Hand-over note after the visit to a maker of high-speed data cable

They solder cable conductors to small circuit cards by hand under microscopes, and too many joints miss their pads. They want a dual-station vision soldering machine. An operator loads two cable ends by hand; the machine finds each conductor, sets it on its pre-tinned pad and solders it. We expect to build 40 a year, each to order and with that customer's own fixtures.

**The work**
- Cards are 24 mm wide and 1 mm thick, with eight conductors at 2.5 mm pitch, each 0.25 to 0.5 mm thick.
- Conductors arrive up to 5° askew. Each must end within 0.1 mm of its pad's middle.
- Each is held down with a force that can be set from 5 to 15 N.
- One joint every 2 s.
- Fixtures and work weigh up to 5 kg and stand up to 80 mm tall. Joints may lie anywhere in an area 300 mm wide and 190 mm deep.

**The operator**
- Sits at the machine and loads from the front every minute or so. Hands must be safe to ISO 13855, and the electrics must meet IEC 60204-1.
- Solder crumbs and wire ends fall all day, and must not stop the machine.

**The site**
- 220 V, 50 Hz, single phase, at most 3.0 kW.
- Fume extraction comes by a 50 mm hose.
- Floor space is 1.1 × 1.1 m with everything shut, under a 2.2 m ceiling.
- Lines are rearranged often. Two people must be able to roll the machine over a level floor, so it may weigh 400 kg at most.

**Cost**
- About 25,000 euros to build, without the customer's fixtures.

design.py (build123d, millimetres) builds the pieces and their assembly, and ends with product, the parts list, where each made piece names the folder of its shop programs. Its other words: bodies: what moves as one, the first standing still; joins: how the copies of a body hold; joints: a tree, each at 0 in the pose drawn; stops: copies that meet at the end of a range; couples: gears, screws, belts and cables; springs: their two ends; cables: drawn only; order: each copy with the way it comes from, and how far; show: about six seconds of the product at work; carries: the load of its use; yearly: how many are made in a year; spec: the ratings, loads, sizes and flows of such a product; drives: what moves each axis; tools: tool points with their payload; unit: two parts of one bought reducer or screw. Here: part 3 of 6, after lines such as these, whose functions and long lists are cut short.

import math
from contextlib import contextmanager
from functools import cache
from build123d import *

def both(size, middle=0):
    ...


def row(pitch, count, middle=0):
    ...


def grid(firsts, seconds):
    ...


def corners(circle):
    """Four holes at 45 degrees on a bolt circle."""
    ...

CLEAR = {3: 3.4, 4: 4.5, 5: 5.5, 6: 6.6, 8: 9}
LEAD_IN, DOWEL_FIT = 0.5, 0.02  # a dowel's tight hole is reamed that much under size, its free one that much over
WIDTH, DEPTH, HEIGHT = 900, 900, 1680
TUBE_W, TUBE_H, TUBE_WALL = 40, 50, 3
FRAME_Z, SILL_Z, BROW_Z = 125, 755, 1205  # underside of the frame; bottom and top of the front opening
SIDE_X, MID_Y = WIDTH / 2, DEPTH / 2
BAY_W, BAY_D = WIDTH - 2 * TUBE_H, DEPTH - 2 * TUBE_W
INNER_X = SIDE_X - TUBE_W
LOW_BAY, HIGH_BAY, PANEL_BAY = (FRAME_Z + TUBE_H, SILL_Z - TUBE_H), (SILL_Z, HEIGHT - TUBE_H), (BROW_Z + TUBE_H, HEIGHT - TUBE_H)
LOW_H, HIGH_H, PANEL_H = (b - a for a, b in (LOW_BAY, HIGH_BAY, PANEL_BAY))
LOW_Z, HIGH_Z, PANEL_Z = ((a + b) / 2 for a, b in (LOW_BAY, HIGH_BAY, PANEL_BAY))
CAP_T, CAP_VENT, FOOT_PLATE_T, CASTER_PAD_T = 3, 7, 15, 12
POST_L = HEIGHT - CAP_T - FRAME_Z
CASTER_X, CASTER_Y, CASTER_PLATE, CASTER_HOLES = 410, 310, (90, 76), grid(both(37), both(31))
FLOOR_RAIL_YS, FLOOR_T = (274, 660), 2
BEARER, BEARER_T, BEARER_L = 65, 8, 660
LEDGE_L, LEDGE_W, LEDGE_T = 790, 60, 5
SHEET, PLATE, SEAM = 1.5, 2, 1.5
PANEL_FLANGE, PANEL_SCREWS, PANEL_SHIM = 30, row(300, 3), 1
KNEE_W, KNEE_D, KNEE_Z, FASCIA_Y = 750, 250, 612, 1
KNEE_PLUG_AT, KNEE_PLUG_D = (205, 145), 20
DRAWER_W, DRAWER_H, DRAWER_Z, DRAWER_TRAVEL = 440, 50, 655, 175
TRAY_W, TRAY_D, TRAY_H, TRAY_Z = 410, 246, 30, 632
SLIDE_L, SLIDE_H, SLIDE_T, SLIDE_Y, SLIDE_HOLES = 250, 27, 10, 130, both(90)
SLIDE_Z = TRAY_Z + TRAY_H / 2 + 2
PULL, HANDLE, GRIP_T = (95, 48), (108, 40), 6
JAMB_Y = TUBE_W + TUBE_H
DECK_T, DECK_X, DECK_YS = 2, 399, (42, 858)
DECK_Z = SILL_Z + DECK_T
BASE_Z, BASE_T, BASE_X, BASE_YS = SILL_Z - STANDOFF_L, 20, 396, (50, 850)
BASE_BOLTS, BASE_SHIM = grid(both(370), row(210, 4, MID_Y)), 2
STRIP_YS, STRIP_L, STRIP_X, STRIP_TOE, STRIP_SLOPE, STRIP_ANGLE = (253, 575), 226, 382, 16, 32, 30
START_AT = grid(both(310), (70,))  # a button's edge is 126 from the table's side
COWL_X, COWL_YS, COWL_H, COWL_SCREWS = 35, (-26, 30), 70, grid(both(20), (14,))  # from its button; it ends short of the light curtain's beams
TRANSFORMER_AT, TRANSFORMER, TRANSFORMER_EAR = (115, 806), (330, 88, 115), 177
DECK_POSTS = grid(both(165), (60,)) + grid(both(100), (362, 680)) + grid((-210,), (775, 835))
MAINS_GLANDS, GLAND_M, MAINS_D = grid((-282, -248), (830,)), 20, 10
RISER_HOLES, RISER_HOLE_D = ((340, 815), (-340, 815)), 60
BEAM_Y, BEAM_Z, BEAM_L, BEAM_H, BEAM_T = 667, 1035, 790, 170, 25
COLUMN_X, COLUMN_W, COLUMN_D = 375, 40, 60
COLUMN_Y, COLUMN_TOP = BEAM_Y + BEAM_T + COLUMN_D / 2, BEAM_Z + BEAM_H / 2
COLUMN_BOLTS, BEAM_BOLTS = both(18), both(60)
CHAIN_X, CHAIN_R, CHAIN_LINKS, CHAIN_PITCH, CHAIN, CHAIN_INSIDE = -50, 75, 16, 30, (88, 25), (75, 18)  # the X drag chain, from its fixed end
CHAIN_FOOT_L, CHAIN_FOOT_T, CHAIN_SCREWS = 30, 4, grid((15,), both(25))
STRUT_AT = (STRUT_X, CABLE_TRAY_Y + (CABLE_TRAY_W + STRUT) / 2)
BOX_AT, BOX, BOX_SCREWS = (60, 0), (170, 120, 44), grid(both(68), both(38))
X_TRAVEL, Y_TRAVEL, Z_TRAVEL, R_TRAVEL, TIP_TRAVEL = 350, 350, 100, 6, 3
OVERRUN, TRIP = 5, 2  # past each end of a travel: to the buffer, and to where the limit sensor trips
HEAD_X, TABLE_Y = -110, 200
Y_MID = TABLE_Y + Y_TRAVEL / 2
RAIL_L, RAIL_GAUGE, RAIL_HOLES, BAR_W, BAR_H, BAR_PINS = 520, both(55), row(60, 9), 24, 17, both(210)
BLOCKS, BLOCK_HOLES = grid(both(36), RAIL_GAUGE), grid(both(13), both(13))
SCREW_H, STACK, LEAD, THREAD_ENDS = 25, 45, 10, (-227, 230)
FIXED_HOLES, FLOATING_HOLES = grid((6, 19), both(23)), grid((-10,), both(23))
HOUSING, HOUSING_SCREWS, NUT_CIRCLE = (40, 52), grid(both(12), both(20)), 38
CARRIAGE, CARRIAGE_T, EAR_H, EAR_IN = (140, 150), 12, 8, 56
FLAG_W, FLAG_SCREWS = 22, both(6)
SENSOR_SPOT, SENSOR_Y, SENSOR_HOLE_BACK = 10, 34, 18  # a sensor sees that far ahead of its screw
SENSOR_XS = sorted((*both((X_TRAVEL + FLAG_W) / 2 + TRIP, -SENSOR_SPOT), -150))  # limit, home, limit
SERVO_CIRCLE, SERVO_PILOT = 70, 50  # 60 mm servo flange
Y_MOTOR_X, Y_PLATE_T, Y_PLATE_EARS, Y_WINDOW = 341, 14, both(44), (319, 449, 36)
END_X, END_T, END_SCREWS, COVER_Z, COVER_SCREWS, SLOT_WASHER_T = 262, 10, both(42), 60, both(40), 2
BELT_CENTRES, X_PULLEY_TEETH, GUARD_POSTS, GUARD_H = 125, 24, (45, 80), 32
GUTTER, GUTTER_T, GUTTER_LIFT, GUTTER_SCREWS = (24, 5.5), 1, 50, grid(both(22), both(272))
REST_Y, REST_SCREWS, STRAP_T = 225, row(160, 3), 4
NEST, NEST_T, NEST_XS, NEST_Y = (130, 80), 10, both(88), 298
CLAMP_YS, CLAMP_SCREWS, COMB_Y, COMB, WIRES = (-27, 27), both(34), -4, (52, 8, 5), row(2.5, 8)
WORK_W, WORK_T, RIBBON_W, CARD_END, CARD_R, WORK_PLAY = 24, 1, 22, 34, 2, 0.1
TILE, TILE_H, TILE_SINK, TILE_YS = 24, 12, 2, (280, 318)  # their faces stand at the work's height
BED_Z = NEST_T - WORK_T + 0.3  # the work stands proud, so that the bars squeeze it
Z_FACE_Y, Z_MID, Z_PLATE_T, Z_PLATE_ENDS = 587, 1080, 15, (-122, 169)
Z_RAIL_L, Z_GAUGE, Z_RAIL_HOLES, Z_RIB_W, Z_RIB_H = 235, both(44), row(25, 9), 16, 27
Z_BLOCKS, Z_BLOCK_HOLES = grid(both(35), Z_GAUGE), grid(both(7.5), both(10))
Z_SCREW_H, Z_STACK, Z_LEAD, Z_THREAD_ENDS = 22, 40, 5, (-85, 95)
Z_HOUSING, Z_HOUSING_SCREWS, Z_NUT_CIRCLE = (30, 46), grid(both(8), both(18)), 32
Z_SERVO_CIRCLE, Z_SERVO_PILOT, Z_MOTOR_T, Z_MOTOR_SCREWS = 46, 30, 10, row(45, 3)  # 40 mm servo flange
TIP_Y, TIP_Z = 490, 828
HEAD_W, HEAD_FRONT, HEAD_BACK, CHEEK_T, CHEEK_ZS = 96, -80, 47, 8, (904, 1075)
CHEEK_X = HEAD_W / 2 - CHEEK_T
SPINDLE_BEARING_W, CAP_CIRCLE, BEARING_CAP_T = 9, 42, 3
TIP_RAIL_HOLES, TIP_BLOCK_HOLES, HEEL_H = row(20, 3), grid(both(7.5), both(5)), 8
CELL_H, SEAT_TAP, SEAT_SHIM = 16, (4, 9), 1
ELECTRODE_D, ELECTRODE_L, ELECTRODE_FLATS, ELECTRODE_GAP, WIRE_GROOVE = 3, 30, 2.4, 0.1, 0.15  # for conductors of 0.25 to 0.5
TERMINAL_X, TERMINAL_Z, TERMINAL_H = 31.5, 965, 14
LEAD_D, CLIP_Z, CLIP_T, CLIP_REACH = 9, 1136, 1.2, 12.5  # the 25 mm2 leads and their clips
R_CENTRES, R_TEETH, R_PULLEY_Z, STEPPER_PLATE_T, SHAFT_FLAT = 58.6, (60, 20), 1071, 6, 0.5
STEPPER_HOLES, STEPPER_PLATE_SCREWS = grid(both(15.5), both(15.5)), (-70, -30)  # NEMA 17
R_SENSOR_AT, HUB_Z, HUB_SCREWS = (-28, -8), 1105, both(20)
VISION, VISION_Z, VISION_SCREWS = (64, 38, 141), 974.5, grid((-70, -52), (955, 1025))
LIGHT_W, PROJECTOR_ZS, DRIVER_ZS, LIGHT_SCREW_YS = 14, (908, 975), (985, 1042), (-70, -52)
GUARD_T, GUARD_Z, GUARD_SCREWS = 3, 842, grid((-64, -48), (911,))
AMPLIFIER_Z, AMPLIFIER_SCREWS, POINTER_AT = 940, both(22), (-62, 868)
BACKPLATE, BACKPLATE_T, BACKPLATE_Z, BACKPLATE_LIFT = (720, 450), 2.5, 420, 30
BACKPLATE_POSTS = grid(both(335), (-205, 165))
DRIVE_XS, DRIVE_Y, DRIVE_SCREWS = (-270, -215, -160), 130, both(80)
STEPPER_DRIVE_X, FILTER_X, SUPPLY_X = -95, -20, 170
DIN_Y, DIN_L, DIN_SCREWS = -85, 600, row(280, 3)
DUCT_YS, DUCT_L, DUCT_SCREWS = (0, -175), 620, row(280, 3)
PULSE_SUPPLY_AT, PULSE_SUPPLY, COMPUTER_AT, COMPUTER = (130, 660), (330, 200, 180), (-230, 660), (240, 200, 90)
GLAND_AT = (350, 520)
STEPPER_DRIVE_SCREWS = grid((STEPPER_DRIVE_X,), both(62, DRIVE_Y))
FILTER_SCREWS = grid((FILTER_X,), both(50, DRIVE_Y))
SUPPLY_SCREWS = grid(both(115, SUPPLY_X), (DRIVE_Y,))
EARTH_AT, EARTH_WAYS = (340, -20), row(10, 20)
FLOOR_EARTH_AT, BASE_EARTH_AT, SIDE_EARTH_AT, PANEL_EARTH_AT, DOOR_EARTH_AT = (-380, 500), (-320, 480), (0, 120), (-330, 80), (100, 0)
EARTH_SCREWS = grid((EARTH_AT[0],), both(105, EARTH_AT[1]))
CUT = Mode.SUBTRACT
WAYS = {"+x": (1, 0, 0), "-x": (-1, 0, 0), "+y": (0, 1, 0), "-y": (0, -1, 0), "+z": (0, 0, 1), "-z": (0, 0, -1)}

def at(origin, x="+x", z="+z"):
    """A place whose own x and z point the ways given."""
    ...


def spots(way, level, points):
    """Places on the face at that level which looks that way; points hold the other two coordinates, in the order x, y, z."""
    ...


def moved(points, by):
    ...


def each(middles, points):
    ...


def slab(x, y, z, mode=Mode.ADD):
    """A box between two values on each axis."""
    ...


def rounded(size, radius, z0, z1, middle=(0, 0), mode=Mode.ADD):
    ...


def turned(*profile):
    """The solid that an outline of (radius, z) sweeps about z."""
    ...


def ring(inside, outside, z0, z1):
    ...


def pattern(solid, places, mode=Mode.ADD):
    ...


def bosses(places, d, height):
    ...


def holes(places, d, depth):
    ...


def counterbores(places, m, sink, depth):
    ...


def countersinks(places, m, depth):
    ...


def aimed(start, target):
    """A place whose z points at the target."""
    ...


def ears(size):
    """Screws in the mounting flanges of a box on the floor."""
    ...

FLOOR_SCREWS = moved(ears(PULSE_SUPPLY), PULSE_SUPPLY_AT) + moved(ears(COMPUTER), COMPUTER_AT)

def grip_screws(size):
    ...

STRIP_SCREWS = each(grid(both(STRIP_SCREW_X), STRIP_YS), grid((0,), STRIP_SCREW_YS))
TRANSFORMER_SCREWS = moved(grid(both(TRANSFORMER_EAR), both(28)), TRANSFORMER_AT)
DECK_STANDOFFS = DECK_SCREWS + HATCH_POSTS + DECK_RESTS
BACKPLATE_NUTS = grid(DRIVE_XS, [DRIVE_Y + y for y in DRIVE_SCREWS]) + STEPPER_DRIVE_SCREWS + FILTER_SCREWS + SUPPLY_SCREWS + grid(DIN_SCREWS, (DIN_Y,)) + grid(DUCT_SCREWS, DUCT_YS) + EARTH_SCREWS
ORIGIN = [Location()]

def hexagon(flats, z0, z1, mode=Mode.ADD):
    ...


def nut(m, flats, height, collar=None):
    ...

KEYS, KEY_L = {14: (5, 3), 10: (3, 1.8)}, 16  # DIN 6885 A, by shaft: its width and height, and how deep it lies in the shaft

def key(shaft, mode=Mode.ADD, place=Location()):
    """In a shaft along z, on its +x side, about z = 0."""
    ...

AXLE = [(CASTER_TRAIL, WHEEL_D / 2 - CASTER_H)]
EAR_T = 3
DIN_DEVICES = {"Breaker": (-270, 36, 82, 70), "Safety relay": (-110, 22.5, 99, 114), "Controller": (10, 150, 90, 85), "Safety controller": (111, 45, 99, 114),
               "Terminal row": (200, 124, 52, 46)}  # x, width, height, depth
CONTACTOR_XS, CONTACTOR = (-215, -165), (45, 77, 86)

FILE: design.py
def make_wire_duct():
    with BuildPart() as duct:
        slab(both(DUCT_L / 2), both(20), (0, 40))
        slab(both(DUCT_L / 2), both(18), (2, 40), CUT)
        with Locations((0, 0, 40)), GridLocations(20, 1, 30, 1):
            Box(12, 50, 60, mode=CUT)
        holes(spots("+z", 2, grid(DUCT_SCREWS, (0,))), CLEAR[4], 2)
    return duct.part


def make_earth_bar():
    with BuildPart() as bar:
        slab(both(6), both(EARTH_SCREWS[1][1] - EARTH_AT[1] + 8), (0, 8))
        holes(spots("+z", 8, moved(EARTH_SCREWS, (-EARTH_AT[0], -EARTH_AT[1]))), CLEAR[4], 8)
        bosses(spots("+z", 8, grid((0,), EARTH_WAYS)), 6.5, 4)
    return bar.part


def make_mains_inlet():
    """It hangs under the floor; z = 0 lies on the floor's underside."""
    return turned((0, -8), (9, -8), (9, -24), (14, -24), (14, 0), (10, 0), (10, 14), (8, 14), (8, 26), (0, 26))


CHAIN_END = HEAD_X - CARRIAGE[0] / 2 - CHAIN_X  # its moving end, from its fixed one
CHAIN_RUN = (CHAIN_LINKS * CHAIN_PITCH - math.pi * CHAIN_R - CHAIN_END) / 2  # what lies on the tray


def make_chain_end():
    """An end link and its foot, with the comb that the cables are tied to; the origin lies under the joint of the two."""
    with BuildPart() as end:
        slab((-CHAIN_PITCH / 2, 0), both(CHAIN[0] / 2), (0, CHAIN[1]))
        slab((-CHAIN_PITCH / 2, 0), both(CHAIN_INSIDE[0] / 2), both(CHAIN_INSIDE[1] / 2, CHAIN[1] / 2), CUT)
        slab((0, CHAIN_FOOT_L), both(CHAIN[0] / 2), (0, CHAIN_FOOT_T))
        countersinks(spots("+z", CHAIN_FOOT_T, CHAIN_SCREWS), 5, CHAIN_FOOT_T)
        for y in row(10, 8):
            slab((CHAIN_FOOT_L - 7, CHAIN_FOOT_L), both(1.5, y), (0, CHAIN_FOOT_T), CUT)
    return end.part


def make_drag_chain_fixed_end():
    return make_chain_end()


def make_drag_chain_moving_end():
    return make_chain_end()


# ---------------------------------------------------------------- bought: guides, screws and motors

# rail width, height, holes, screw, counterbore and its depth; block length, width, top, gap, holes, thread and its depth
GUIDES = {
    15: dict(length=RAIL_L, height=15, holes=RAIL_HOLES, m=4, head=7.5, sink=5.3, block=(61.4, 34), top=28, gap=4.3, taps=(spots("+z", 28, BLOCK_HOLES), 4, 5)),
    12: dict(length=Z_RAIL_L, height=8, holes=Z_RAIL_HOLES, m=3, head=6, sink=4.5, block=(34.7, 27), top=13, gap=3, taps=(spots("+z", 13, Z_BLOCK_HOLES), 3, 3.5)),
    9: dict(length=55, height=6.5, holes=TIP_RAIL_HOLES, m=3, head=6, sink=3.5, block=(28.9, 20), top=10, gap=2, taps=(spots("+z", 10, [(z, x) for x, z in TIP_BLOCK_HOLES]), 3, 3)),
}


def rail_section(size, length, play=0, mode=Mode.ADD):
    w, waist, h = size / 2 + play, size * 0.4 + play, GUIDES[size]["height"]
    half = [(w, 0), (w, 0.45 * h), (waist, 0.58 * h), (waist, 0.68 * h), (w, 0.8 * h), (w, h + play)]
    with BuildSketch(Plane.YZ) as section:
        Polygon(*half, *[(-y, z) for y, z in reversed(half)], align=None)
    extrude(section.sketch, amount=length / 2, both=True, mode=mode)


def make_rail(size):
    g = GUIDES[size]
    with BuildPart() as rail:
        rail_section(size, g["length"])
        top = spots("+z", g["height"], grid(g["holes"], (0,)))
        holes(top, CLEAR[g["m"]], g["height"])
        holes(top, g["head"], g["sink"])
    return rail.part


def make_runner_block(size):
    g = GUIDES[size]
    length, width = g["block"]
    with BuildPart() as block:
        slab(both(0.33 * length), both(width / 2), (g["gap"], g["top"]))
        slab(both(length / 2), both(width / 2 - 0.4), (g["gap"], g["top"] - 0.6))  # end caps and wipers
        rail_section(size, length, 0.04, CUT)
        holes(*g["taps"])
    return block.part


# z runs along the screw; journal, drive end and floating end as the supports take them
BALL_SCREWS = {
    16: dict(lead=LEAD, ends=THREAD_ENDS, centre=SCREW_H, journal=12, drive=(10, 70), floating=(10, 8), nut=(28, 47), flange=(48, 40), circle=NUT_CIRCLE, m=5, buffer=20),
    12: dict(lead=Z_LEAD, ends=Z_THREAD_ENDS, centre=Z_SCREW_H, journal=10, drive=(8, 51), floating=(8, 7), nut=(24, 30), flange=(40, 30), circle=Z_NUT_CIRCLE, m=4, buffer=15),
}
NUT_FLANGE, JOURNAL_L, BEARINGS_L, SUPPORT_SHOULDER = 10, 36, 22, 32.5
PULLEY_X, KEY_IN = END_X + END_T + 1, 15  # where the X pulleys' hubs begin, and their keys' middle from there


def make_ball_screw(d):
    s = BALL_SCREWS[d]
    (z0, z1), j, (drive, reach), (k, seat) = s["ends"], s["journal"] / 2, s["drive"], s["floating"]
    with BuildPart() as screw:
        add(turned((0, z0 - seat - 3), (k / 2, z0 - seat - 3), (k / 2, z0 - seat - 1.1), (0.48 * k, z0 - seat - 1.1), (0.48 * k, z0 - seat), (k / 2, z0 - seat), (k / 2, z0), (d / 2, z0),
                   (d / 2, z1), (j, z1), (j, z1 + JOURNAL_L), (drive / 2, z1 + JOURNAL_L), (drive / 2, z1 + reach - LEAD_IN), (drive / 2 - LEAD_IN, z1 + reach), (0, z1 + reach)))
        if drive in KEYS:
            key(drive, CUT, Pos(0, 0, PULLEY_X + KEY_IN))
    return screw.part


def make_ball_nut(d):
    """z = 0 is the seat of its flange."""
    s = BALL_SCREWS[d]
    with BuildPart() as body:
        add(ring(d + 0.1, s["flange"][0], 0, NUT_FLANGE))
        slab(both(30), both(s["flange"][1] / 2), (0, NUT_FLANGE), Mode.INTERSECT)
        add(ring(d + 0.1, s["nut"][0] - 0.02, -s["nut"][1], 0))
        holes(spots("+z", NUT_FLANGE, corners(s["circle"])), s["m"] + 0.5, NUT_FLANGE)
    return body.part


def support(d, x, bore, recess, screws):
    """A block with a crown, from its inner face at x = 0; the recess opens outward."""
    centre = BALL_SCREWS[d]["centre"]
    outer = spots("+x" if x > 0 else "-x", x, [(0, centre)])
    with BuildPart() as block:
        slab((0, x), both(30), (0, SUPPORT_SHOULDER))
        slab((0, x), both(17), (0, centre + 17))
        holes(outer, bore, abs(x))
        holes(outer, *recess)
        holes(spots("+z", SUPPORT_SHOULDER, screws), CLEAR[6], SUPPORT_SHOULDER)
    return block.part


def make_fixed_support(d):
    j = BALL_SCREWS[d]["journal"]
    return support(d, 25, j + 6, (j + 11, 5), FIXED_HOLES)


def make_fixed_bearing_rings(d):
    j = BALL_SCREWS[d]["journal"]
    return ring(j, j + 5.94, 0, BEARINGS_L)


def make_screw_lock_nut(d):
    j = BALL_SCREWS[d]["journal"]
    return nut(j, j + 6, 10)


def make_floating_support(d):
    k, seat = BALL_SCREWS[d]["floating"]
    return support(d, -20, k + 7, (k + 12, 20 - seat), FLOATING_HOLES)


def make_floating_bearing_ring(d):
    k, seat = BALL_SCREWS[d]["floating"]
    return ring(k, k + 6.94, -seat, 0)


def make_circlip(d):
    k = BALL_SCREWS[d]["floating"][0]
    with BuildPart() as clip:
        add(ring(0.96 * k, k + 3.4, 0, 1))
        slab((0, k), both(0.8), (0, 1), CUT)
    return clip.part


def make_buffer(d):  # a ring round the screw, which the nut meets with its whole face
    s = BALL_SCREWS[d]
    return ring(s["journal"] + 6.5, s["nut"][0], 0, s["buffer"])


SENSOR, SENSOR_H = (-12, 16), 7


def make_proximity_sensor():
    with BuildPart() as sensor:
        slab(SENSOR, both(6), (0, SENSOR_H))
        counterbores(spots("+z", SENSOR_H, [(0, 0)]), 3, 3.2, SENSOR_H)
    return sensor.part


# flange, length, pilot, bolt circle, screw, shaft and its length; z = 0 is the flange's face
SERVOS = {200: (60, 95, SERVO_PILOT, SERVO_CIRCLE, 5, 14, 30), 400: (60, 122, SERVO_PILOT, SERVO_CIRCLE, 5, 14, 30), 100: (40, 130, Z_SERVO_PILOT, Z_SERVO_CIRCLE, 4, 8, 25)}
SERVO_FLANGE, PLUG_H, MOTOR_KEY_Z = 7, 12, 20


def servo_plugs(watts):
    """Where the motor's and the encoder's plugs stand along it, on its +x side."""
    return 45 - SERVOS[watts][1], 14 - SERVOS[watts][1]


def make_servo_stator(watts):
    side, length, pilot, circle, m, shaft, _ = SERVOS[watts]
    with BuildPart() as motor:
        rounded((side, side), 4, -length, 0)
        with BuildSketch(Plane.XY.offset(-SERVO_FLANGE)):  # ways for the screws
            with Locations(*[(1.12 * x, 1.12 * y) for x, y in corners(circle)]):
                Rectangle(3 * m + 0.5, 3 * m + 0.5)
        extrude(amount=-length, mode=CUT)
        bosses(ORIGIN, pilot - 0.02, 2.5)
        for z in servo_plugs(watts):
            slab((side / 2, side / 2 + PLUG_H), both(7), both(9, z))
        holes(spots("+z", 0, corners(circle)), CLEAR[m], SERVO_FLANGE)
        holes(spots("+z", 2.5, [(0, 0)]), shaft + 0.06, 32.5)
    return motor.part


def make_servo_rotor(watts):
    shaft, reach = SERVOS[watts][5:]
    with BuildPart() as rotor:
        add(turned((0, -29.9), (shaft / 2, -29.9), (shaft / 2, reach - LEAD_IN), (shaft / 2 - LEAD_IN, reach), (0, reach)))
        if watts == 400:
            key(shaft, CUT, at((0, 0, MOTOR_KEY_Z), "+y"))
    return rotor.part


STEPPER_L, STEPPER_TAPS = 60, (spots("+z", 0, STEPPER_HOLES), 3, 4.5)


def make_stepper_stator():
    with BuildPart() as motor:
        slab(both(21), both(21), (-STEPPER_L, 0))
        chamfer(motor.edges().filter_by(Axis.Z), 4)
        bosses(ORIGIN, 21.98, 2)
        holes(*STEPPER_TAPS)
        holes(spots("+z", 2, [(0, 0)]), 5.06, 22)
    return motor.part


def make_stepper_rotor():
    with BuildPart() as rotor:
        add(turned((0, -19.9), (2.5, -19.9), (2.5, 23.5), (2, 24), (0, 24)))
        slab(both(2.5), (2.5 - SHAFT_FLAT, 2.5), (6, 24), CUT)
    return rotor.part


COUPLINGS, HUB_L = {"Y": (30, 35, (10, 14)), "Z": (25, 30, (8, 8))}, 10  # outside, length, bores


def hub_screws(name, level):
    outside, length, _ = COUPLINGS[name]
    return spots("+y", level, grid((outside / 2 - 4.2,), both((length - HUB_L) / 2, length / 2)))


def coupling(name):
    """A jaw coupling with slit clamping hubs."""
    outside, length, bores = COUPLINGS[name]
    with BuildPart() as body:
        add(ring(0, outside, 0, length))
        for way, end, bore in zip(("-z", "+z"), (0, length), bores):
            holes(spots(way, end, [(0, 0)]), bore, length / 2)
            slab((0, outside), both(0.75), both(HUB_L, end), CUT)
        for z in (HUB_L + 0.5, length - HUB_L - 0.5):
            add(ring(outside - 2, outside, z - 0.5, z + 0.5), mode=CUT)
        holes(hub_screws(name, outside / 2), 6, outside / 2 - 4)
        holes(hub_screws(name, 4), CLEAR[3], 4)
        holes(hub_screws(name, 0), 3, outside / 2)
    return body.part


def make_y_coupling():
    return coupling("Y")


def make_z_coupling():
    return coupling("Z")


# pitch, land under the pitch line, tooth depth, belt's back, belt width, flange, hub length
BELTS = {"HTD": (5, 0.57, 2.1, 1.1, 15, 1.5, 8), "GT2": (2, 0.25, 0.75, 0.38, 6, 1, 7)}
# belt, teeth, bore, hub, set screw and its length
PULLEYS = {"X screw": ("HTD", X_PULLEY_TEETH, 10, 27, 5, 8), "X motor": ("HTD", X_PULLEY_TEETH, 14, 27, 5, 6), "Spindle": ("GT2", R_TEETH[0], 8, 20, 4, 6), "Stepper": ("GT2", R_TEETH[1], 5, 16, 3, 5)}


def belt_plane(kind):
    """How far the belt's middle lies from the end of a pulley's hub."""
    width, rim, hub = BELTS[kind][4:]
    return hub + rim + (width + rim) / 2


def pulley_tap(name):
    kind, _, bore, hub, m, _ = PULLEYS[name]
    return [place for way in ("+x", "+y") for place in spots(way, hub / 2, [(0, BELTS[kind][6] / 2)])], m, hub / 2 - bore / 2 + 1


def make_pulley(name):
    kind, teeth, bore, hub, _, _ = PULLEYS[name]
    pitch, land, depth, _, width, rim, hub_l = BELTS[kind]
    r, top = teeth * pitch / (2 * math.pi) - land, hub_l + width + 2 * rim
    with BuildPart() as pulley:
        add(ring(0, hub, 0, hub_l))
        for z in (hub_l, top):
            add(ring(0, 2 * r + 4, z, z + rim))
        with BuildSketch(Plane.XY.offset(hub_l + rim)):
            Circle(r)
            with PolarLocations(r - depth + 0.31 * pitch, teeth):
                Circle(0.31 * pitch, mode=CUT)
        extrude(amount=width + rim)
        holes(spots("-z", 0, [(0, 0)]), bore, top + rim)
        if bore in KEYS:
            key_w, sunk = KEYS[bore]
            slab(both(key_w / 2), (0, sunk - key_w - bore / 2 - 0.2), (0, top + rim), CUT)
        holes(*pulley_tap(name))
    return pulley.part


def belt(kind, teeth, centres):
    """Round a pulley at the origin and one on +x; the teeth that lie in the pulleys are left out."""
    pitch, land, depth, back, width = BELTS[kind][:5]
    radii = [n * pitch / (2 * math.pi) for n in teeth]
    lean = math.asin((radii[0] - radii[1]) / centres)
    rim = lambda k, h, side: (k * centres + (radii[k] + h) * math.sin(lean), side * (radii[k] + h) * math.cos(lean))
    with BuildPart() as loop:
        with BuildSketch():
            for h, mode in ((back, Mode.ADD), (-land, CUT)):
                with BuildLine():
                    Line(rim(0, h, 1), rim(1, h, 1))
                    ThreePointArc(rim(1, h, 1), (centres + radii[1] + h, 0), rim(1, h, -1))
                    Line(rim(1, h, -1), rim(0, h, -1))
                    ThreePointArc(rim(0, h, -1), (-radii[0] - h, 0), rim(0, h, 1))
                make_face(mode=mode)
            for side in (1, -1):
                start, end = (Vector(rim(k, -land - depth / 2 + 0.05, side)) for k in (0, 1))
                with Locations(*[(start + end) / 2 + (end - start).normalized() * s for s in row(pitch, int(centres / pitch) - 6)]):
                    Rectangle(0.55 * pitch, depth, rotation=-side * math.degrees(lean))
        extrude(amount=width / 2, both=True)
    return loop.part


def make_x_belt():
    return belt("HTD", (X_PULLEY_TEETH, X_PULLEY_TEETH), BELT_CENTRES)


def make_r_belt():
    return belt("GT2", R_TEETH, R_CENTRES)


# ---------------------------------------------------------------- bought: head and table


def make_spindle_bearing_inner_ring():
    return turned((7.5, 0), (10.2, 0), (10.2, 2.5), (11.7, 3.5), (11.7, 5.5), (10.2, 6.5), (10.2, SPINDLE_BEARING_W), (7.5, SPINDLE_BEARING_W))


def make_spindle_bearing_outer_ring():
    return turned((10.7, 0.3), (13.3, 0.3), (13.3, 0), (16, 0), (16, SPINDLE_BEARING_W), (13.3, SPINDLE_BEARING_W), (13.3, 8.7), (10.7, 8.7), (10.7, 6.8), (11.74, 5.54), (11.74, 3.46), (10.7, 2.2))


def make_spindle_nut():
    with BuildPart() as body:
        add(turned((7.5, 0), (10.2, 0), (12.5, 1.5), (12.5, 8), (7.5, 8)))
        with PolarLocations(12.5, 4):
            Box(3, 4, 20, mode=CUT)
    return body.part


CELL_D, CELL_STUD = 18, 7


def make_load_cell():
    return turned((0, -CELL_STUD), (2, -CELL_STUD), (2, 0), (CELL_D / 2, 0), (CELL_D / 2, CELL_H), (2, CELL_H), (2, CELL_H + CELL_STUD), (0, CELL_H + CELL_STUD))


def make_electrode():  # an insulating layer parts its halves along x = 0 from end to end, and only the open gap is drawn
    with BuildPart() as electrode:
        add(turned((0, 0), (0.55, 0), (ELECTRODE_D / 2, 6), (ELECTRODE_D / 2, ELECTRODE_L), (0, ELECTRODE_L)))
        slab(both(ELECTRODE_GAP / 2), both(ELECTRODE_D), (0, 12), CUT)
        for side in (-1, 1):  # a flat on each half, so that it goes in only with its split between the jaws
            slab((side * ELECTRODE_FLATS / 2, side * ELECTRODE_D), both(ELECTRODE_D), (ELECTRODE_L / 2, ELECTRODE_L), CUT)
        with Locations(Pos(0, 0, WIRE_GROOVE - 0.25) * Rot(90, 0, 0)):  # the groove that captures the conductor
            Cylinder(0.25, ELECTRODE_D, mode=CUT)
    return electrode.part

TERMINAL_TAP = (spots("+z", TERMINAL_H, [(0, 0)]), 5, 8)
LUG_T, LUG_W, LUG_L, LUG_D = 2, 14, 25, 10  # 25 mm2 tubular lug, M5


def make_terminal_insulator():
    with BuildPart() as post:
        hexagon(13, 0, TERMINAL_H)
        add(ring(0, 5, -8, 0))
        holes(*TERMINAL_TAP)
    return post.part


def lug(ways):
    with BuildPart() as body:
        for way in ways:
            with BuildSketch():
                with Locations((2.5 * WAYS[way][0], 0)):
                    SlotCenterToCenter(5, LUG_W)
                Circle(2.65, mode=CUT)
            extrude(amount=LUG_T)
            bosses(spots(way, 7 * WAYS[way][0], [(0, LUG_D / 2)]), LUG_D, LUG_L - 7)
    return body.part


def make_cable_lug():
    return lug(["+x"])


def make_through_lug():
    return lug(["+x", "-x"])


CLIP_R = LEAD_D / 2 + CLIP_T


def make_lead_clip():
    """The lead runs along y; the screw lies toward +x."""
    with BuildPart() as clip:
        slab((0, CLIP_REACH + 5), both(5), (0, 2 * CLIP_T))
        bosses(spots("+y", -5, [(0, CLIP_R)]), 2 * CLIP_R, 10)
        holes(spots("+y", 5, [(0, CLIP_R)]), LEAD_D, 10)
        holes(spots("+z", 2 * CLIP_T, [(CLIP_REACH, 0)]), CLEAR[4], 2 * CLIP_T)
    return clip.part


VISION_TAPS = (spots("+x", CHEEK_X, VISION_SCREWS), 4, 10)


def make_vision_sensor():
    """In the head's coordinates; its two lenses and its light look down and back at the tip."""
    low, high = both(VISION[2] / 2, VISION_Z)
    with BuildPart() as sensor:
        rounded(VISION[:2], 2, low, high, (CHEEK_X - VISION[0] / 2, HEAD_FRONT + VISION[1] / 2))
        holes(spots("-z", low, grid((-6, 22), (HEAD_FRONT + VISION[1] / 2,))), 22, 2)
        slab(both(25, CHEEK_X - VISION[0] / 2), (HEAD_FRONT + 2, HEAD_FRONT + 6), (low, low + 1), CUT)
        holes(*VISION_TAPS)
    return sensor.part


def light_taps(zs):
    return spots("-x", -CHEEK_X, grid(LIGHT_SCREW_YS, (sum(zs) / 2,))), 4, 10


LIGHT_AT = (LIGHT_W / 2 - CHEEK_X, HEAD_FRONT + VISION[1] / 2)


def light_case(zs):
    rounded((LIGHT_W, VISION[1]), 2, *zs, LIGHT_AT)
    holes(*light_taps(zs))


def make_line_projector():
    """Its lens stands out below, and is aimed at the tip."""
    lens = aimed((*LIGHT_AT, PROJECTOR_ZS[0]), (0, 0, TIP_Z))
    with BuildPart() as projector:
        light_case(PROJECTOR_ZS)
        pattern(turned((0, -5), (4.5, -5), (4.5, 8), (3.5, 8), (3.5, 7), (0, 7)), [lens])
    return projector.part


def make_projector_driver():
    with BuildPart() as driver:
        light_case(DRIVER_ZS)
    return driver.part


HUB, AMPLIFIER = (52, 40, 20), (30, 62, 22)
POINTER_TAP = (spots("-z", 0, [(0, 0)]), 3, 7)


def make_sensor_hub():
    with BuildPart() as hub:
        rounded(HUB[:2], 3, 0, HUB[2])
        counterbores(spots("+z", HUB[2], grid(HUB_SCREWS, (0,))), 3, 3, HUB[2])
    return hub.part


def make_amplifier_case():
    """z = 0 lies on the slide's edge; x points forward, y up."""
    with BuildPart() as box:
        slab((-5, AMPLIFIER[0] + 5), both(AMPLIFIER[1] / 2), (0, AMPLIFIER[2]))
        counterbores(spots("+z", AMPLIFIER[2], grid((0,), AMPLIFIER_SCREWS)), 3, 4, AMPLIFIER[2])
    return box.part


def make_amplifier_face():
    with BuildPart() as face:
        slab((5, AMPLIFIER[0] + 2), both(AMPLIFIER[1] / 2 - 2), (AMPLIFIER[2], AMPLIFIER[2] + 5))
    return face.part


def make_laser_pointer():
    """z = 0 lies on the guard, x points back, y down; its barrel aims through the guard at the tip."""
    tip = (-POINTER_AT[0], POINTER_AT[1] - TIP_Z, -HEAD_W / 2 - GUARD_T)
    with BuildPart() as pointer:
        slab(both(6), both(7), (0, 12))
        pattern(ring(0, 12, -17, 17), [aimed((0, 0, 17), tip)])
        holes(*POINTER_TAP)
    return pointer.part


def make_ceramic_tile():
    return turned((0, 0), (TILE / 2, 0), (TILE / 2, TILE_H - 0.5), (TILE / 2 - 0.5, TILE_H), (0, TILE_H))


CARD_YS, RIBBON_END = (COMB_Y + COMB[1] / 2 + WORK_PLAY, CARD_END), COMB_Y - COMB[1] / 2 - 1


def make_paddle_card():
    with BuildPart() as card:
        rounded((WORK_W, CARD_YS[1] - CARD_YS[0]), CARD_R, 0, WORK_T, (0, sum(CARD_YS) / 2))
    return card.part


def make_cable_end():
    """The ribbon falls from the nest onto the cable rest; its bare conductors lie through the comb on the card."""
    fall, rest = STRAP_T - BED_Z, REST_Y - NEST_Y
    under = [(RIBBON_END, 0), (-NEST[1] / 2 - 3, 0), (rest + 7, fall), (rest - 20, fall)]
    with BuildPart() as cable:
        with BuildSketch(Plane.YZ):
            Polygon(*under, *[(y, z + WORK_T) for y, z in reversed(under)], align=None)
        extrude(amount=RIBBON_W / 2, both=True)
        for x in WIRES:
            slab(both(0.25, x), (RIBBON_END - 3, CARD_YS[0] + 5), (WORK_T, WORK_T + 0.5))
    return cable.part


# ---------------------------------------------------------------- where everything goes, in the order of assembly

AT, BODIES, JOINS, JOINTS, STOPS, BENCHES, FASTENERS = {}, {"frame": []}, [], [], [], [[]], {}
STANDARDS = {"Cap screw": "ISO4762", "Button screw": "ISO7380", "Countersunk screw": "ISO10642", "Set screw": "ISO4026"}
CAP, BUTTON, SUNK, GRUB = STANDARDS


def numbers(vector):
    return [round(v, 4) + 0.0 for v in vector]


class Frame:
    """Coordinates that are fixed to one body."""

    def __init__(self, place=Location(), body="frame"):
        self.place, self.body = place, body

    def on(self, place=Location(), body=None):
        return Frame(self.place * place, body or self.body)

    def point(self, *xyz):
        return numbers((self.place * Pos(*xyz)).position)

    def way(self, way):
        return numbers(Vector(self.point(*WAYS.get(way, way))) - self.place.position)

    def fit(self, name, places=ORIGIN):
        """Places copies of a piece and returns their names."""
        places, placed = places if isinstance(places, list) else [places], AT.setdefault(name, [])
        copies = [f"{name}-{len(placed) + k + 1}" for k in range(len(places))]
        placed += [self.place * p for p in places]
        BODIES.setdefault(self.body, []).extend(copies)
        return copies

    def step(self, copies, way="+z", travel=40, then=()):
        """Seen from their place: so far that way, and then further moves."""
        first = self.way(way)
        coming = {"path": [[travel * v for v in first], *map(self.way, then)]} if then else {"from": first, "travel": travel}
        BENCHES[-1].append({"put": list(copies), **coming})

    def put(self, name, places=ORIGIN, way="+z", travel=40, then=(), **joins):
        """Places copies in one step; weld=..., press=... name the copies that each is joined to."""
        copies = self.fit(name, places)
        self.step(copies, way, travel, then)
        JOINS.extend([copy, other, kind] for kind, others in joins.items() for other in others for copy in copies)
        return copies

    def put_along(self, name, places, travel=40, then=(), **joins):
        """As put, for parallel copies that come in along their own z."""
        return self.put(name, places, tuple(Frame(places[0]).way("+z")), travel, then, **joins)

    def screw(self, kind, m, length, places, travel=None, then=()):
        FASTENERS[f"{kind} M{m}x{length}"] = f"{STANDARDS[kind]} M{m}x{length}"
        return self.put_along(f"{kind} M{m}x{length}", places, travel or length + 10, then)

    def dowel(self, d, length, places, into):
        FASTENERS[f"Dowel pin {d}x{length}"] = f"ISO2338 {d}x{length}"
        return self.put_along(f"Dowel pin {d}x{length}", places, length + 5, press=into)

    def joint(self, name, kind, moves, point, way, span=None, **more):
        JOINTS.append({"name": name, "type": kind, "on": self.body, "moves": moves, "at": self.point(*point), "axis": self.way(way), **({"range": list(span)} if span else {}), **more})

    @contextmanager
    def bench(self, name, way="+z", travel=40, path=None):
        """What is put inside is built aside, and then comes in as one."""
        BENCHES.append([])
        yield
        steps = BENCHES.pop()
        coming = {"path": [self.way(move) for move in path]} if path else {"from": self.way(way), "travel": travel}
        BENCHES[-1] += [{"group": name, "steps": steps}, {"put": [f"@{name}"], **coming}]


def set_nuts(frame, m, places):
    """Rivet nuts, each set in the frame tube that lies under it, after the coat."""
    def tube_under(place):
        spot = frame.place * place * Pos(0, 0, -1)
        for name, length in TUBES.items():
            for k, member in enumerate(AT[name]):
                if all(abs(v) < size / 2 for v, size in zip((member.inverse() * spot).position, (length, TUBE_W, TUBE_H))):
                    return f"{name}-{k + 1}"

    JOINS.extend([copy, tube_under(place), "crimp"] for copy, place in zip(frame.put_along(f"Rivet nut M{m}", places, 15), places))


def earth_point(name, face, sheet):
    """face has its x along the lug."""
    face.put("Earth stud", weld=sheet)
    face.put("Earth lug", Pos(0, 0, 1))
    face.put("Flange nut", Pos(0, 0, 2))
    EARTH_LUGS[name] = face.on(Pos(0, 0, 1))


def stop(joint, value, first, second):
    STOPS.append({"joint": joint, "at": value, "between": [first[0], second[0]]})


CABINET = Frame()
SIDES = {"left": -1, "right": 1}
OUT, IN, ALONG_SIDE = {-1: "-x", 1: "+x"}, {-1: "+x", 1: "-x"}, {-1: "+y", 1: "-y"}
FRONT_Y, REAR_Y, POST_X, RAIL_X = TUBE_W / 2, DEPTH - TUBE_W / 2, SIDE_X - TUBE_H / 2, SIDE_X - TUBE_W / 2
BOTTOM_RAIL_Z, DECK_RAIL_Z, BROW_RAIL_Z, TOP_RAIL_Z = FRAME_Z + TUBE_H / 2, SILL_Z - TUBE_H / 2, BROW_Z + TUBE_H / 2, HEIGHT - TUBE_H / 2
FLOOR_TOP = LOW_BAY[0] + FLOOR_T
BACKPLATE_FACE = CABINET.on(at((0, KNEE_D + SHEET + BACKPLATE_LIFT + BACKPLATE_T, BACKPLATE_Z), "-x", "+y"))
PANEL_FACE = CABINET.on(at((0, 0, PANEL_Z), "+x", "-y"))
Y_AXIS = CABINET.on(at((0, Y_MID, BASE_Z), "+y"))
X_AXIS = CABINET.on(at((0, BEAM_Y, BEAM_Z), "+x", "-y"))
Z_AXIS = CABINET.on(at((HEAD_X, Z_FACE_Y, Z_MID), "+z", "-y"), "carriage")
HEAD = CABINET.on(Pos(HEAD_X, TIP_Y, 0), "head")
BOARD_BOX = X_AXIS.on(at((*BOX_AT, -BEAM_T), "+x", "-z"))
NAMED, EARTH_LUGS = {}, {}  # copies and places that other parts of the plan refer to
TUBES = {"Front post": POST_L, "Left rear post": POST_L, "Right rear post": POST_L, "Jamb": HIGH_H, "Cross rail": BAY_W, "Rear deck rail": BAY_W,
         "Side top rail": BAY_D, "Side deck rail": BAY_D, "Side bottom rail": BAY_D}


def side_rail(side, z):
    return at((side * RAIL_X, MID_Y, z), ALONG_SIDE[side])


def weld_frame():
    put, post_z, posts, rails = CABINET.put, FRAME_Z + POST_L / 2, {}, {}
    post = lambda side, y: at((side * POST_X, y, post_z), "+z", IN[side])
    levels = {"Side bottom rail": BOTTOM_RAIL_Z, "Side deck rail": DECK_RAIL_Z, "Side top rail": TOP_RAIL_Z}
    front = put("Front post", post(-1, FRONT_Y))
    for name, z in levels.items():
        rails[name, -1] = put(name, side_rail(-1, z), "+y", weld=front)
    rear = put("Left rear post", post(-1, REAR_Y), "+y", weld=[rails[name, -1][0] for name in levels])
    posts[-1] = front, rear
    brow = put("Cross rail", [at((0, FRONT_Y, TOP_RAIL_Z), z="-z"), at((0, FRONT_Y, BROW_RAIL_Z))], "+x", weld=front)
    sill = put("Sill rail", Pos(0, FRONT_Y, DECK_RAIL_Z), "+x", weld=front)
    back = put("Cross rail", at((0, REAR_Y, TOP_RAIL_Z), z="-z"), "+x", weld=rear)
    back += put("Rear deck rail", Pos(0, REAR_Y, DECK_RAIL_Z), "+x", weld=rear) + put("Sill rail", Pos(0, REAR_Y, BOTTOM_RAIL_Z), "+x", weld=rear)
    joists = put("Floor rail", [Pos(0, y, BOTTOM_RAIL_Z) for y in FLOOR_RAIL_YS], "+x", weld=rails["Side bottom rail", -1])
    rails["Side bottom rail", 1] = put("Side bottom rail", side_rail(1, BOTTOM_RAIL_Z), "+x", weld=joists)
    with CABINET.bench("floor"):
        floor = put("Floor", Pos(0, 0, LOW_BAY[0]), weld=joists + rails["Side bottom rail", -1] + rails["Side bottom rail", 1] + back[2:])
        CABINET.put_along("Clinch nut M4", spots("-z", LOW_BAY[0], FLOOR_SCREWS), press=floor)
    posts[1] = put("Front post", post(1, FRONT_Y), "+x", weld=brow + sill + rails["Side bottom rail", 1]), put("Right rear post", post(1, REAR_Y), "+x", weld=back + rails["Side bottom rail", 1])
    for name in ("Side deck rail", "Side top rail"):
        rails[name, 1] = put(name, side_rail(1, levels[name]), "+x", 60, weld=posts[1][0] + posts[1][1])
    for side in (-1, 1):
        put("Jamb", at((side * RAIL_X, JAMB_Y - TUBE_H / 2, HIGH_Z), "+z" if side > 0 else "-z", "+y"), OUT[side], 60, weld=posts[side][0] + rails["Side deck rail", side] + rails["Side top rail", side])
        put("Bearer", at((side * INNER_X, MID_Y, BASE_Z - BASE_T - BASE_SHIM - BEARER_T), IN[side]), IN[side], weld=rails["Side deck rail", side])
        put("Roof ledge", at((side * INNER_X, MID_Y, HEIGHT - SHEET - LEDGE_T), OUT[side]), weld=rails["Side top rail", side])
        for y, upright in zip((FRONT_Y, REAR_Y), posts[side]):
            put("Post cap", Pos(side * POST_X, y, HEIGHT - CAP_T), weld=upright)
            put("Foot plate", Pos(side * POST_X, y, FRAME_Z - FOOT_PLATE_T), "-z", weld=upright)
        put("Caster pad", [at((side * CASTER_X, y, FRAME_Z - CASTER_PAD_T), "+y") for y in both(CASTER_Y, MID_Y)], "-z", weld=rails["Side bottom rail", side])
    wall = put("Knee wall", at((0, KNEE_D + SHEET, FRAME_Z), z="-y"), "-y", 280, weld=floor)
    ceiling = put("Knee ceiling", Pos(0, 0, KNEE_Z), "-y", 280, weld=wall)
    put("Slide bracket", [at((side * (TRAY_W / 2 + SLIDE_T), SLIDE_Y, KNEE_Z + PLATE), ALONG_SIDE[side]) for side in (-1, 1)], "-y", 280, weld=ceiling)
    put("Knee fascia", at((0, FASCIA_Y + PLATE, FRAME_Z), z="-y"), "-y", weld=wall + ceiling + sill + posts[-1][0] + posts[1][0])
    BACKPLATE_FACE.put_along("Backplate stud", spots("+z", -BACKPLATE_T - BACKPLATE_LIFT, BACKPLATE_POSTS), weld=wall)
    earth_point("frame", CABINET.on(Pos(*FLOOR_EARTH_AT, FLOOR_TOP)), floor)
    NAMED["rear_posts"] = {side: posts[side][1] for side in posts}


def fit_feet():  # each foot is screwed to height and locked by its nut, and then stands still
    for x, y in grid(both(POST_X), (FRONT_Y, REAR_Y)):
        foot = CABINET.on(Pos(x, y, 0))
        with foot.bench(f"foot {len(AT.get('Foot pad', [])) + 1}", "-z", 60):
            foot.step(foot.fit("Foot pad") + foot.fit("Foot stem"))
            foot.put("Foot nut", Pos(0, 0, FRAME_Z - FOOT_PLATE_T - 12), travel=70)
    for x, y in grid(both(CASTER_X), both(CASTER_Y, MID_Y)):
        caster = CABINET.on(at((x, y, FRAME_Z - CASTER_PAD_T), "+y" if y < MID_Y else "-y"))
        name = f"caster {len(AT.get('Caster plate', [])) + 1}"
        fork, wheel = caster.on(body=name), caster.on(body=f"{name} wheel")
        caster.step(caster.fit("Caster plate") + fork.fit("Caster fork") + wheel.fit("Caster wheel"), "-z")
        for side in (-1, 1):
            caster.screw(CAP, 6, 12, spots("-z", -3, [p for p in CASTER_HOLES if p[1] * side > 0]), 25, [(0, 40 * side, 0)])
        caster.joint(fork.body, "hinge", fork.body, (0, 0, -14), "+z")
        fork.joint(wheel.body, "hinge", wheel.body, (AXLE[0][0], 0, AXLE[0][1]), "+y")
    CABINET.put_along("Knee plug", spots("+x", -KNEE_W / 2, [KNEE_PLUG_AT]))


def fit_drawer():
    drawer = CABINET.on(body="drawer")
    slides = [CABINET.on(at((side * (TRAY_W / 2 + SLIDE_T), SLIDE_Y, SLIDE_Z), "-y", IN[side])) for side in (-1, 1)]
    front = drawer.on(at((0, FASCIA_Y, DRAWER_Z), "-x", "+y"))
    with drawer.bench("drawer", "-y", 280):
        tray = drawer.put("Drawer tray", Pos(0, FASCIA_Y + PLATE, TRAY_Z))
        front.put("Drawer front", way="-z", weld=tray)
        front.put("Drawer pull", way="-z")
        front.screw(BUTTON, 4, 6, spots("+z", PLATE, grid(grip_screws(PULL), (0,))))
        for slide in slides:
            outer, inner = slide.fit("Slide outer rail"), slide.on(body="drawer").fit("Slide inner rail")
            slide.step(outer + inner, "-z")
            slide.on(body="drawer").screw(BUTTON, 4, 6, spots("+z", SLIDE_T + SHEET, grid(SLIDE_HOLES, (0,))))
        drawer.put("Keyboard", Pos(0, 100, TRAY_Z + SHEET), rests=tray)
    for slide in slides:
        slide.screw(BUTTON, 4, 6, spots("-z", -PLATE, grid(SLIDE_HOLES, (0,))))
    CABINET.joint("drawer", "slide", "drawer", (0, SLIDE_Y, SLIDE_Z), "-y", (0, DRAWER_TRAVEL))
    for value in (0, DRAWER_TRAVEL):
        stop("drawer", value, inner, outer)


def fit_panel(label, name, place, height, earth, out=((0, 0, 300),)):
    face = CABINET.on(place)
    rails = [spots(way, level, grid(PANEL_SCREWS, (TUBE_W / 2,))) for way, level in zip(("+y", "-y"), both(height / 2))]
    for nuts in rails:
        set_nuts(face, 5, nuts)
    with face.bench(label, "-z", 50):
        sheet = face.put(name)
        earth_point(label, face.on(at((*earth, SHEET), "+y" if name == "Control panel" else "-y")), sheet)
    for nuts in rails:
        face.put("Panel shim", nuts, "-z")
        face.screw(BUTTON, 5, 12, [p * Pos(0, 0, PANEL_SHIM + SHEET) for p in nuts], 130, out)


def fit_electrics():
    plate = BACKPLATE_FACE

    def mount(name, middle, screws, foot=EAR_T, length=8):
        copies = plate.put(name, Pos(*middle, 0))
        plate.screw(BUTTON, 4, length, spots("+z", foot, screws))
        return copies

    plate.put_along("Backplate standoff", spots("+z", -BACKPLATE_T - BACKPLATE_LIFT, BACKPLATE_POSTS))
    with plate.bench("backplate", travel=640):
        sheet = plate.put("Backplate", Pos(0, 0, -BACKPLATE_T))
        plate.put_along("Clinch nut M4", spots("-z", -BACKPLATE_T, BACKPLATE_NUTS), press=sheet)
        for x in DRIVE_XS:
            mount("Servo drive", (x, DRIVE_Y), moved(grid((0,), DRIVE_SCREWS), (x, DRIVE_Y)))
        mount("Stepper drive", (STEPPER_DRIVE_X, DRIVE_Y), STEPPER_DRIVE_SCREWS)
        mount("Mains filter", (FILTER_X, DRIVE_Y), FILTER_SCREWS)
        mount("Power supply", (SUPPLY_X, DRIVE_Y), SUPPLY_SCREWS)
        mount("Earth bar", EARTH_AT, EARTH_SCREWS, 8, 16)
        for y in DUCT_YS:
            mount("Wire duct", (0, y), grid(DUCT_SCREWS, (y,)), 2)
        rail = mount("Device rail", (0, DIN_Y), grid(DIN_SCREWS, (DIN_Y,)), 1, 6)
        for name, (x, *_) in DIN_DEVICES.items():
            plate.put(name, Pos(x, DIN_Y, 0), snap=rail)
        plate.put("Contactor", [Pos(x, DIN_Y, 0) for x in CONTACTOR_XS], snap=rail)
    plate.screw(CAP, 6, 12, spots("+z", 0, BACKPLATE_POSTS))
    for name, middle, size in (("Pulse supply", PULSE_SUPPLY_AT, PULSE_SUPPLY), ("Computer", COMPUTER_AT, COMPUTER)):
        CABINET.put(name, Pos(*middle, FLOOR_TOP), "+y", 380)
        CABINET.screw(BUTTON, 4, 8, spots("+z", FLOOR_TOP + EAR_T, moved(ears(size), middle)))
    CABINET.put("Mains inlet", Pos(*GLAND_AT, LOW_BAY[0]), "-z")
    CABINET.put("Inlet nut", Pos(*GLAND_AT, FLOOR_TOP))


def fit_rails(axis, size, gauge, level, length):
    g = GUIDES[size]
    axis.put(f"Rail {size}", [Pos(0, y, level) for y in gauge])
    axis.screw(CAP, g["m"], length, spots("+z", level + g["height"] - g["sink"], grid(g["holes"], gauge)))


def fit_blocks(axis, size, blocks, level, moving):
    """They run on from the rails' end."""
    g = GUIDES[size]
    for x in sorted({x for x, _ in blocks}):
        axis.on(body=moving).put(f"Runner block {size}", [Pos(*p, level) for p in blocks if p[0] == x], "+x", g["length"] / 2 - x + g["block"][0])


def fit_screw(axis, name, d, position, moving, housing, length):
    """A ball screw with its nut, housing and supports, made up on the bench; each support is tightened with the carriage run up to it."""
    s = BALL_SCREWS[d]
    (start, end), centre, m, seat = s["ends"], s["centre"], s["m"], position + length / 2
    line = axis.on(at((0, 0, centre), "+y", "+x"))
    shaft, carried, rider = line.on(body=f"{name} screw"), line.on(body=moving), axis.on(Pos(position, 0, 0), moving)
    with axis.bench(f"{name} screw", travel=70):
        screw, ball_nut = shaft.fit(f"Ball screw {d}"), carried.fit(f"Ball nut {d}", Pos(0, 0, seat))
        line.step(screw + ball_nut)
        rider.put(housing, way="-x", travel=seat - start + 30)
        carried.screw(CAP, m, 20, spots("+z", seat + NUT_FLANGE, corners(s["circle"])))
        if d == 16:
            rider.put("Sensor flag", Pos(0, HOUSING[1] / 2, SENSOR_H + 2), "+y")
            rider.screw(CAP, 3, 8, spots("+y", HOUSING[1] / 2 + PLATE, grid(FLAG_SCREWS, (centre,))))
        with axis.bench(f"{name} fixed end", "+x", 100):
            unit = axis.fit(f"Fixed support {d}", Pos(end, 0, 0))
            axis.step(unit + shaft.fit(f"Fixed bearing rings {d}", Pos(0, 0, end)))
            stop(name, end - s["buffer"] - NUT_FLANGE - seat, ball_nut, axis.put_along(f"Buffer {d}", spots("-x", end, [(0, centre)]), glue=unit))
        shaft.put(f"Screw lock nut {d}", Pos(0, 0, end + BEARINGS_L), travel=60)
        with axis.bench(f"{name} floating end", "-x", 50):
            unit = axis.fit(f"Floating support {d}", Pos(start, 0, 0))
            axis.step(unit + shaft.fit(f"Floating bearing ring {d}", Pos(0, 0, start)))
            stop(name, start + s["buffer"] + s["nut"][1] - seat, ball_nut, axis.put_along(f"Buffer {d}", spots("+x", start, [(0, centre)]), glue=unit))
        shaft.put(f"Circlip {d}", Pos(0, 0, start - s["floating"][1] - 1.05), "-z", 20)
    axis.screw(CAP, 6, 45, spots("+z", SUPPORT_SHOULDER, moved(FIXED_HOLES, (end, 0)) + moved(FLOATING_HOLES, (start, 0))))
    line.joint(f"{name} screw", "hinge", f"{name} screw", (0, 0, end), "+z")
    NAMED[name] = {"screw": screw, "nut": ball_nut}
    return shaft


def fit_sensors(frame, places):
    frame.put_along("Proximity sensor", places, 15)
    frame.screw(CAP, 3, 10, [p * Pos(0, 0, SENSOR_H - 3.2) for p in places])


def fit_servo(face, name, watts, body):
    """face has its z along the motor's shaft."""
    _, _, _, circle, m, _, _ = SERVOS[watts]
    stator, rotor = face.fit(f"Servo {watts} W stator"), face.on(body=body).fit(f"Servo {watts} W rotor")
    face.step(stator + rotor, "-z", 45)
    face.screw(CAP, m, 16, spots("-z", -SERVO_FLANGE, corners(circle)))
    NAMED[name]["motor"] = stator + rotor
    return rotor


def clamp_coupling(hubs, name, coupling, rotor):
    hubs.screw(CAP, 3, 10, hub_screws(name, 4), 50)
    JOINS.extend([coupling[0], shaft[0], "clamp"] for shaft in (NAMED[name.lower()]["screw"], rotor))


def fit_pulley(hub_end, name, key_in=None):
    """hub_end has its z along the shaft, toward the teeth, and its x toward the first set screw; a shaft without a key has a flat there."""
    kind, _, bore, _, m, length = PULLEYS[name]
    if key_in:
        hub_end.put(f"Key {KEYS[bore][0]}", at((0, 0, key_in), "-y"), "-y", 15)
    pulley = hub_end.put(f"{name} pulley", way="-z" if name == "Spindle" else "+z")
    for way, flat in (("+x", 0 if key_in else SHAFT_FLAT), ("+y", 0)):  # with thread lock
        hub_end.screw(GRUB, m, length, spots(way, bore / 2 - flat + length, [(0, BELTS[kind][6] / 2)]))
    return pulley


def long_axis(axis, name, position, moving, plate, bed):
    """What the X and Y axes share."""
    axis.dowel(6, 16, spots("+z", -8, grid(BAR_PINS, RAIL_GAUGE)), bed)
    axis.put("Rail bar", [at((0, y, 0), "+x" if y > 0 else "-x") for y in RAIL_GAUGE])
    fit_rails(axis, 15, RAIL_GAUGE, BAR_H, 35)
    fit_sensors(axis, spots("+z", 0, grid(SENSOR_XS, (SENSOR_Y,))))
    shaft = fit_screw(axis, name, 16, position, moving, "Nut housing", HOUSING[0])
    fit_blocks(axis, 15, moved(BLOCKS, (position, 0)), BAR_H, moving)
    carriage = axis.on(Pos(position, 0, STACK), moving)
    NAMED[name]["plate"] = carriage.put(plate)
    carriage.screw(CAP, 4, 12, spots("+z", 7.5, each(BLOCKS, BLOCK_HOLES)))
    carriage.screw(CAP, 5, 16, spots("+z", 6.5, HOUSING_SCREWS))
    travel = {"x": X_TRAVEL, "y": Y_TRAVEL}[name]
    axis.joint(name, "slide", moving, (position, 0, SCREW_H), "+x", both(travel / 2 + OVERRUN, -position))
    return shaft, carriage


def build_stage():
    CABINET.put_along("Base shim", spots("+z", BASE_Z - BASE_T - BASE_SHIM, BASE_BOLTS))  # each peeled to fill its gap, so that the bolts don't pull the frame's twist into the plate
    with CABINET.bench("stage", path=[(0, 0, 100), (0, 900, 0)]):
        base = CABINET.put("Base plate", Pos(0, 0, BASE_Z - BASE_T))
        shaft, _ = long_axis(Y_AXIS, "y", TABLE_Y - Y_MID, "table", "Y carriage", base)
        hubs = shaft.on(Pos(0, 0, Y_MOTOR_X - 53))
        coupling = hubs.put("Y coupling")
        with Y_AXIS.bench("y drive", path=[(12.5, 0, 0), (0, 0, 90)]):
            plate = Y_AXIS.on(at((Y_MOTOR_X, 0, 0), "+y", "+x"))
            plate.put("Y motor plate")
            rotor = fit_servo(plate.on(at((0, SCREW_H, 0), "-x", "-z")), "y", 200, "y screw")
        clamp_coupling(hubs, "Y", coupling, rotor)
        plate.screw(CAP, 6, 25, spots("+y", 14, grid(Y_PLATE_EARS, (-Y_PLATE_T / 2,))))
        CABINET.dowel(8, 24, spots("+z", BASE_Z - 12, grid(both(COLUMN_X), (COLUMN_Y,))), base)
        NAMED["posts"] = CABINET.put("Bridge post", [Pos(x, COLUMN_Y, BASE_Z) for x in both(COLUMN_X)])
        CABINET.screw(CAP, 8, 30, spots("-z", BASE_Z - BASE_T + 9, grid(both(COLUMN_X), [COLUMN_Y + y for y in COLUMN_BOLTS])))
        CABINET.put_along("Deck standoff", spots("+z", BASE_Z, DECK_STANDOFFS), 20)
        gutter = CABINET.on(Pos(0, Y_MID, BASE_Z + GUTTER_LIFT))
        gutter.put_along("Gutter standoff", spots("+z", -GUTTER_LIFT, GUTTER_SCREWS), 20)
        gutter.put("Screw gutter")
        gutter.screw(BUTTON, 4, 8, spots("+z", GUTTER_T, GUTTER_SCREWS))
        lug = EARTH_LUGS["base plate"] = CABINET.on(at((*BASE_EARTH_AT, BASE_Z - BASE_T), "+x", "-z"))
        lug.put("Earth lug")
        lug.screw(BUTTON, 4, 8, [Pos(0, 0, 1)])
    for side in (-1, 1):
        CABINET.screw(CAP, 8, 30, spots("+z", BASE_Z, [p for p in BASE_BOLTS if p[0] * side > 0]), 500, [(-150 * side, 0, 0)])


def lay_deck():
    with CABINET.bench("deck", travel=COLUMN_TOP - SILL_Z + 40):
        CABINET.put("Deck", Pos(0, 0, SILL_Z))
        CABINET.put_along("Start button", spots("+z", DECK_Z, START_AT))
        CABINET.put_along("Start button nut", spots("-z", SILL_Z, START_AT))
        for x, y in START_AT:
            cowl = CABINET.on(Pos(x, y, DECK_Z))
            with cowl.bench(f"{'left' if x < 0 else 'right'} cowl"):
                sheet = cowl.put("Button cowl")
                cowl.put_along("Clinch nut M4", spots("+z", PLATE, COWL_SCREWS), 15, [(0, -80, 0)], press=sheet)
            cowl.screw(BUTTON, 4, 8, spots("-z", -DECK_T, COWL_SCREWS))
    with CABINET.bench("rear deck", path=[(0, 0, 20), (0, 200, 0)]):
        CABINET.put("Rear deck", Pos(0, 0, SILL_Z))
        CABINET.put_along("Deck grommet", spots("+z", SILL_Z, RISER_HOLES))
        CABINET.put_along("Cable gland", spots("+z", DECK_Z, MAINS_GLANDS))
        CABINET.put_along("Gland nut", spots("-z", SILL_Z, MAINS_GLANDS))
        CABINET.put("Tray strut", Pos(*STRUT_AT, DECK_Z))
        CABINET.screw(BUTTON, 5, 12, spots("-z", SILL_Z, [STRUT_AT]))
    CABINET.screw(BUTTON, 5, 10, spots("+z", DECK_Z, DECK_POSTS))
    CABINET.put("Ribbed strip", [at((side * STRIP_X, y, DECK_Z), OUT[side]) for side in (-1, 1) for y in STRIP_YS])
    CABINET.screw(BUTTON, 5, 12, spots("+z", DECK_Z + SHEET, STRIP_SCREWS))
    CABINET.put("Pulse transformer", Pos(*TRANSFORMER_AT, DECK_Z), "+y", 160)
    CABINET.screw(BUTTON, 5, 12, spots("+z", DECK_Z + EAR_T, TRANSFORMER_SCREWS))
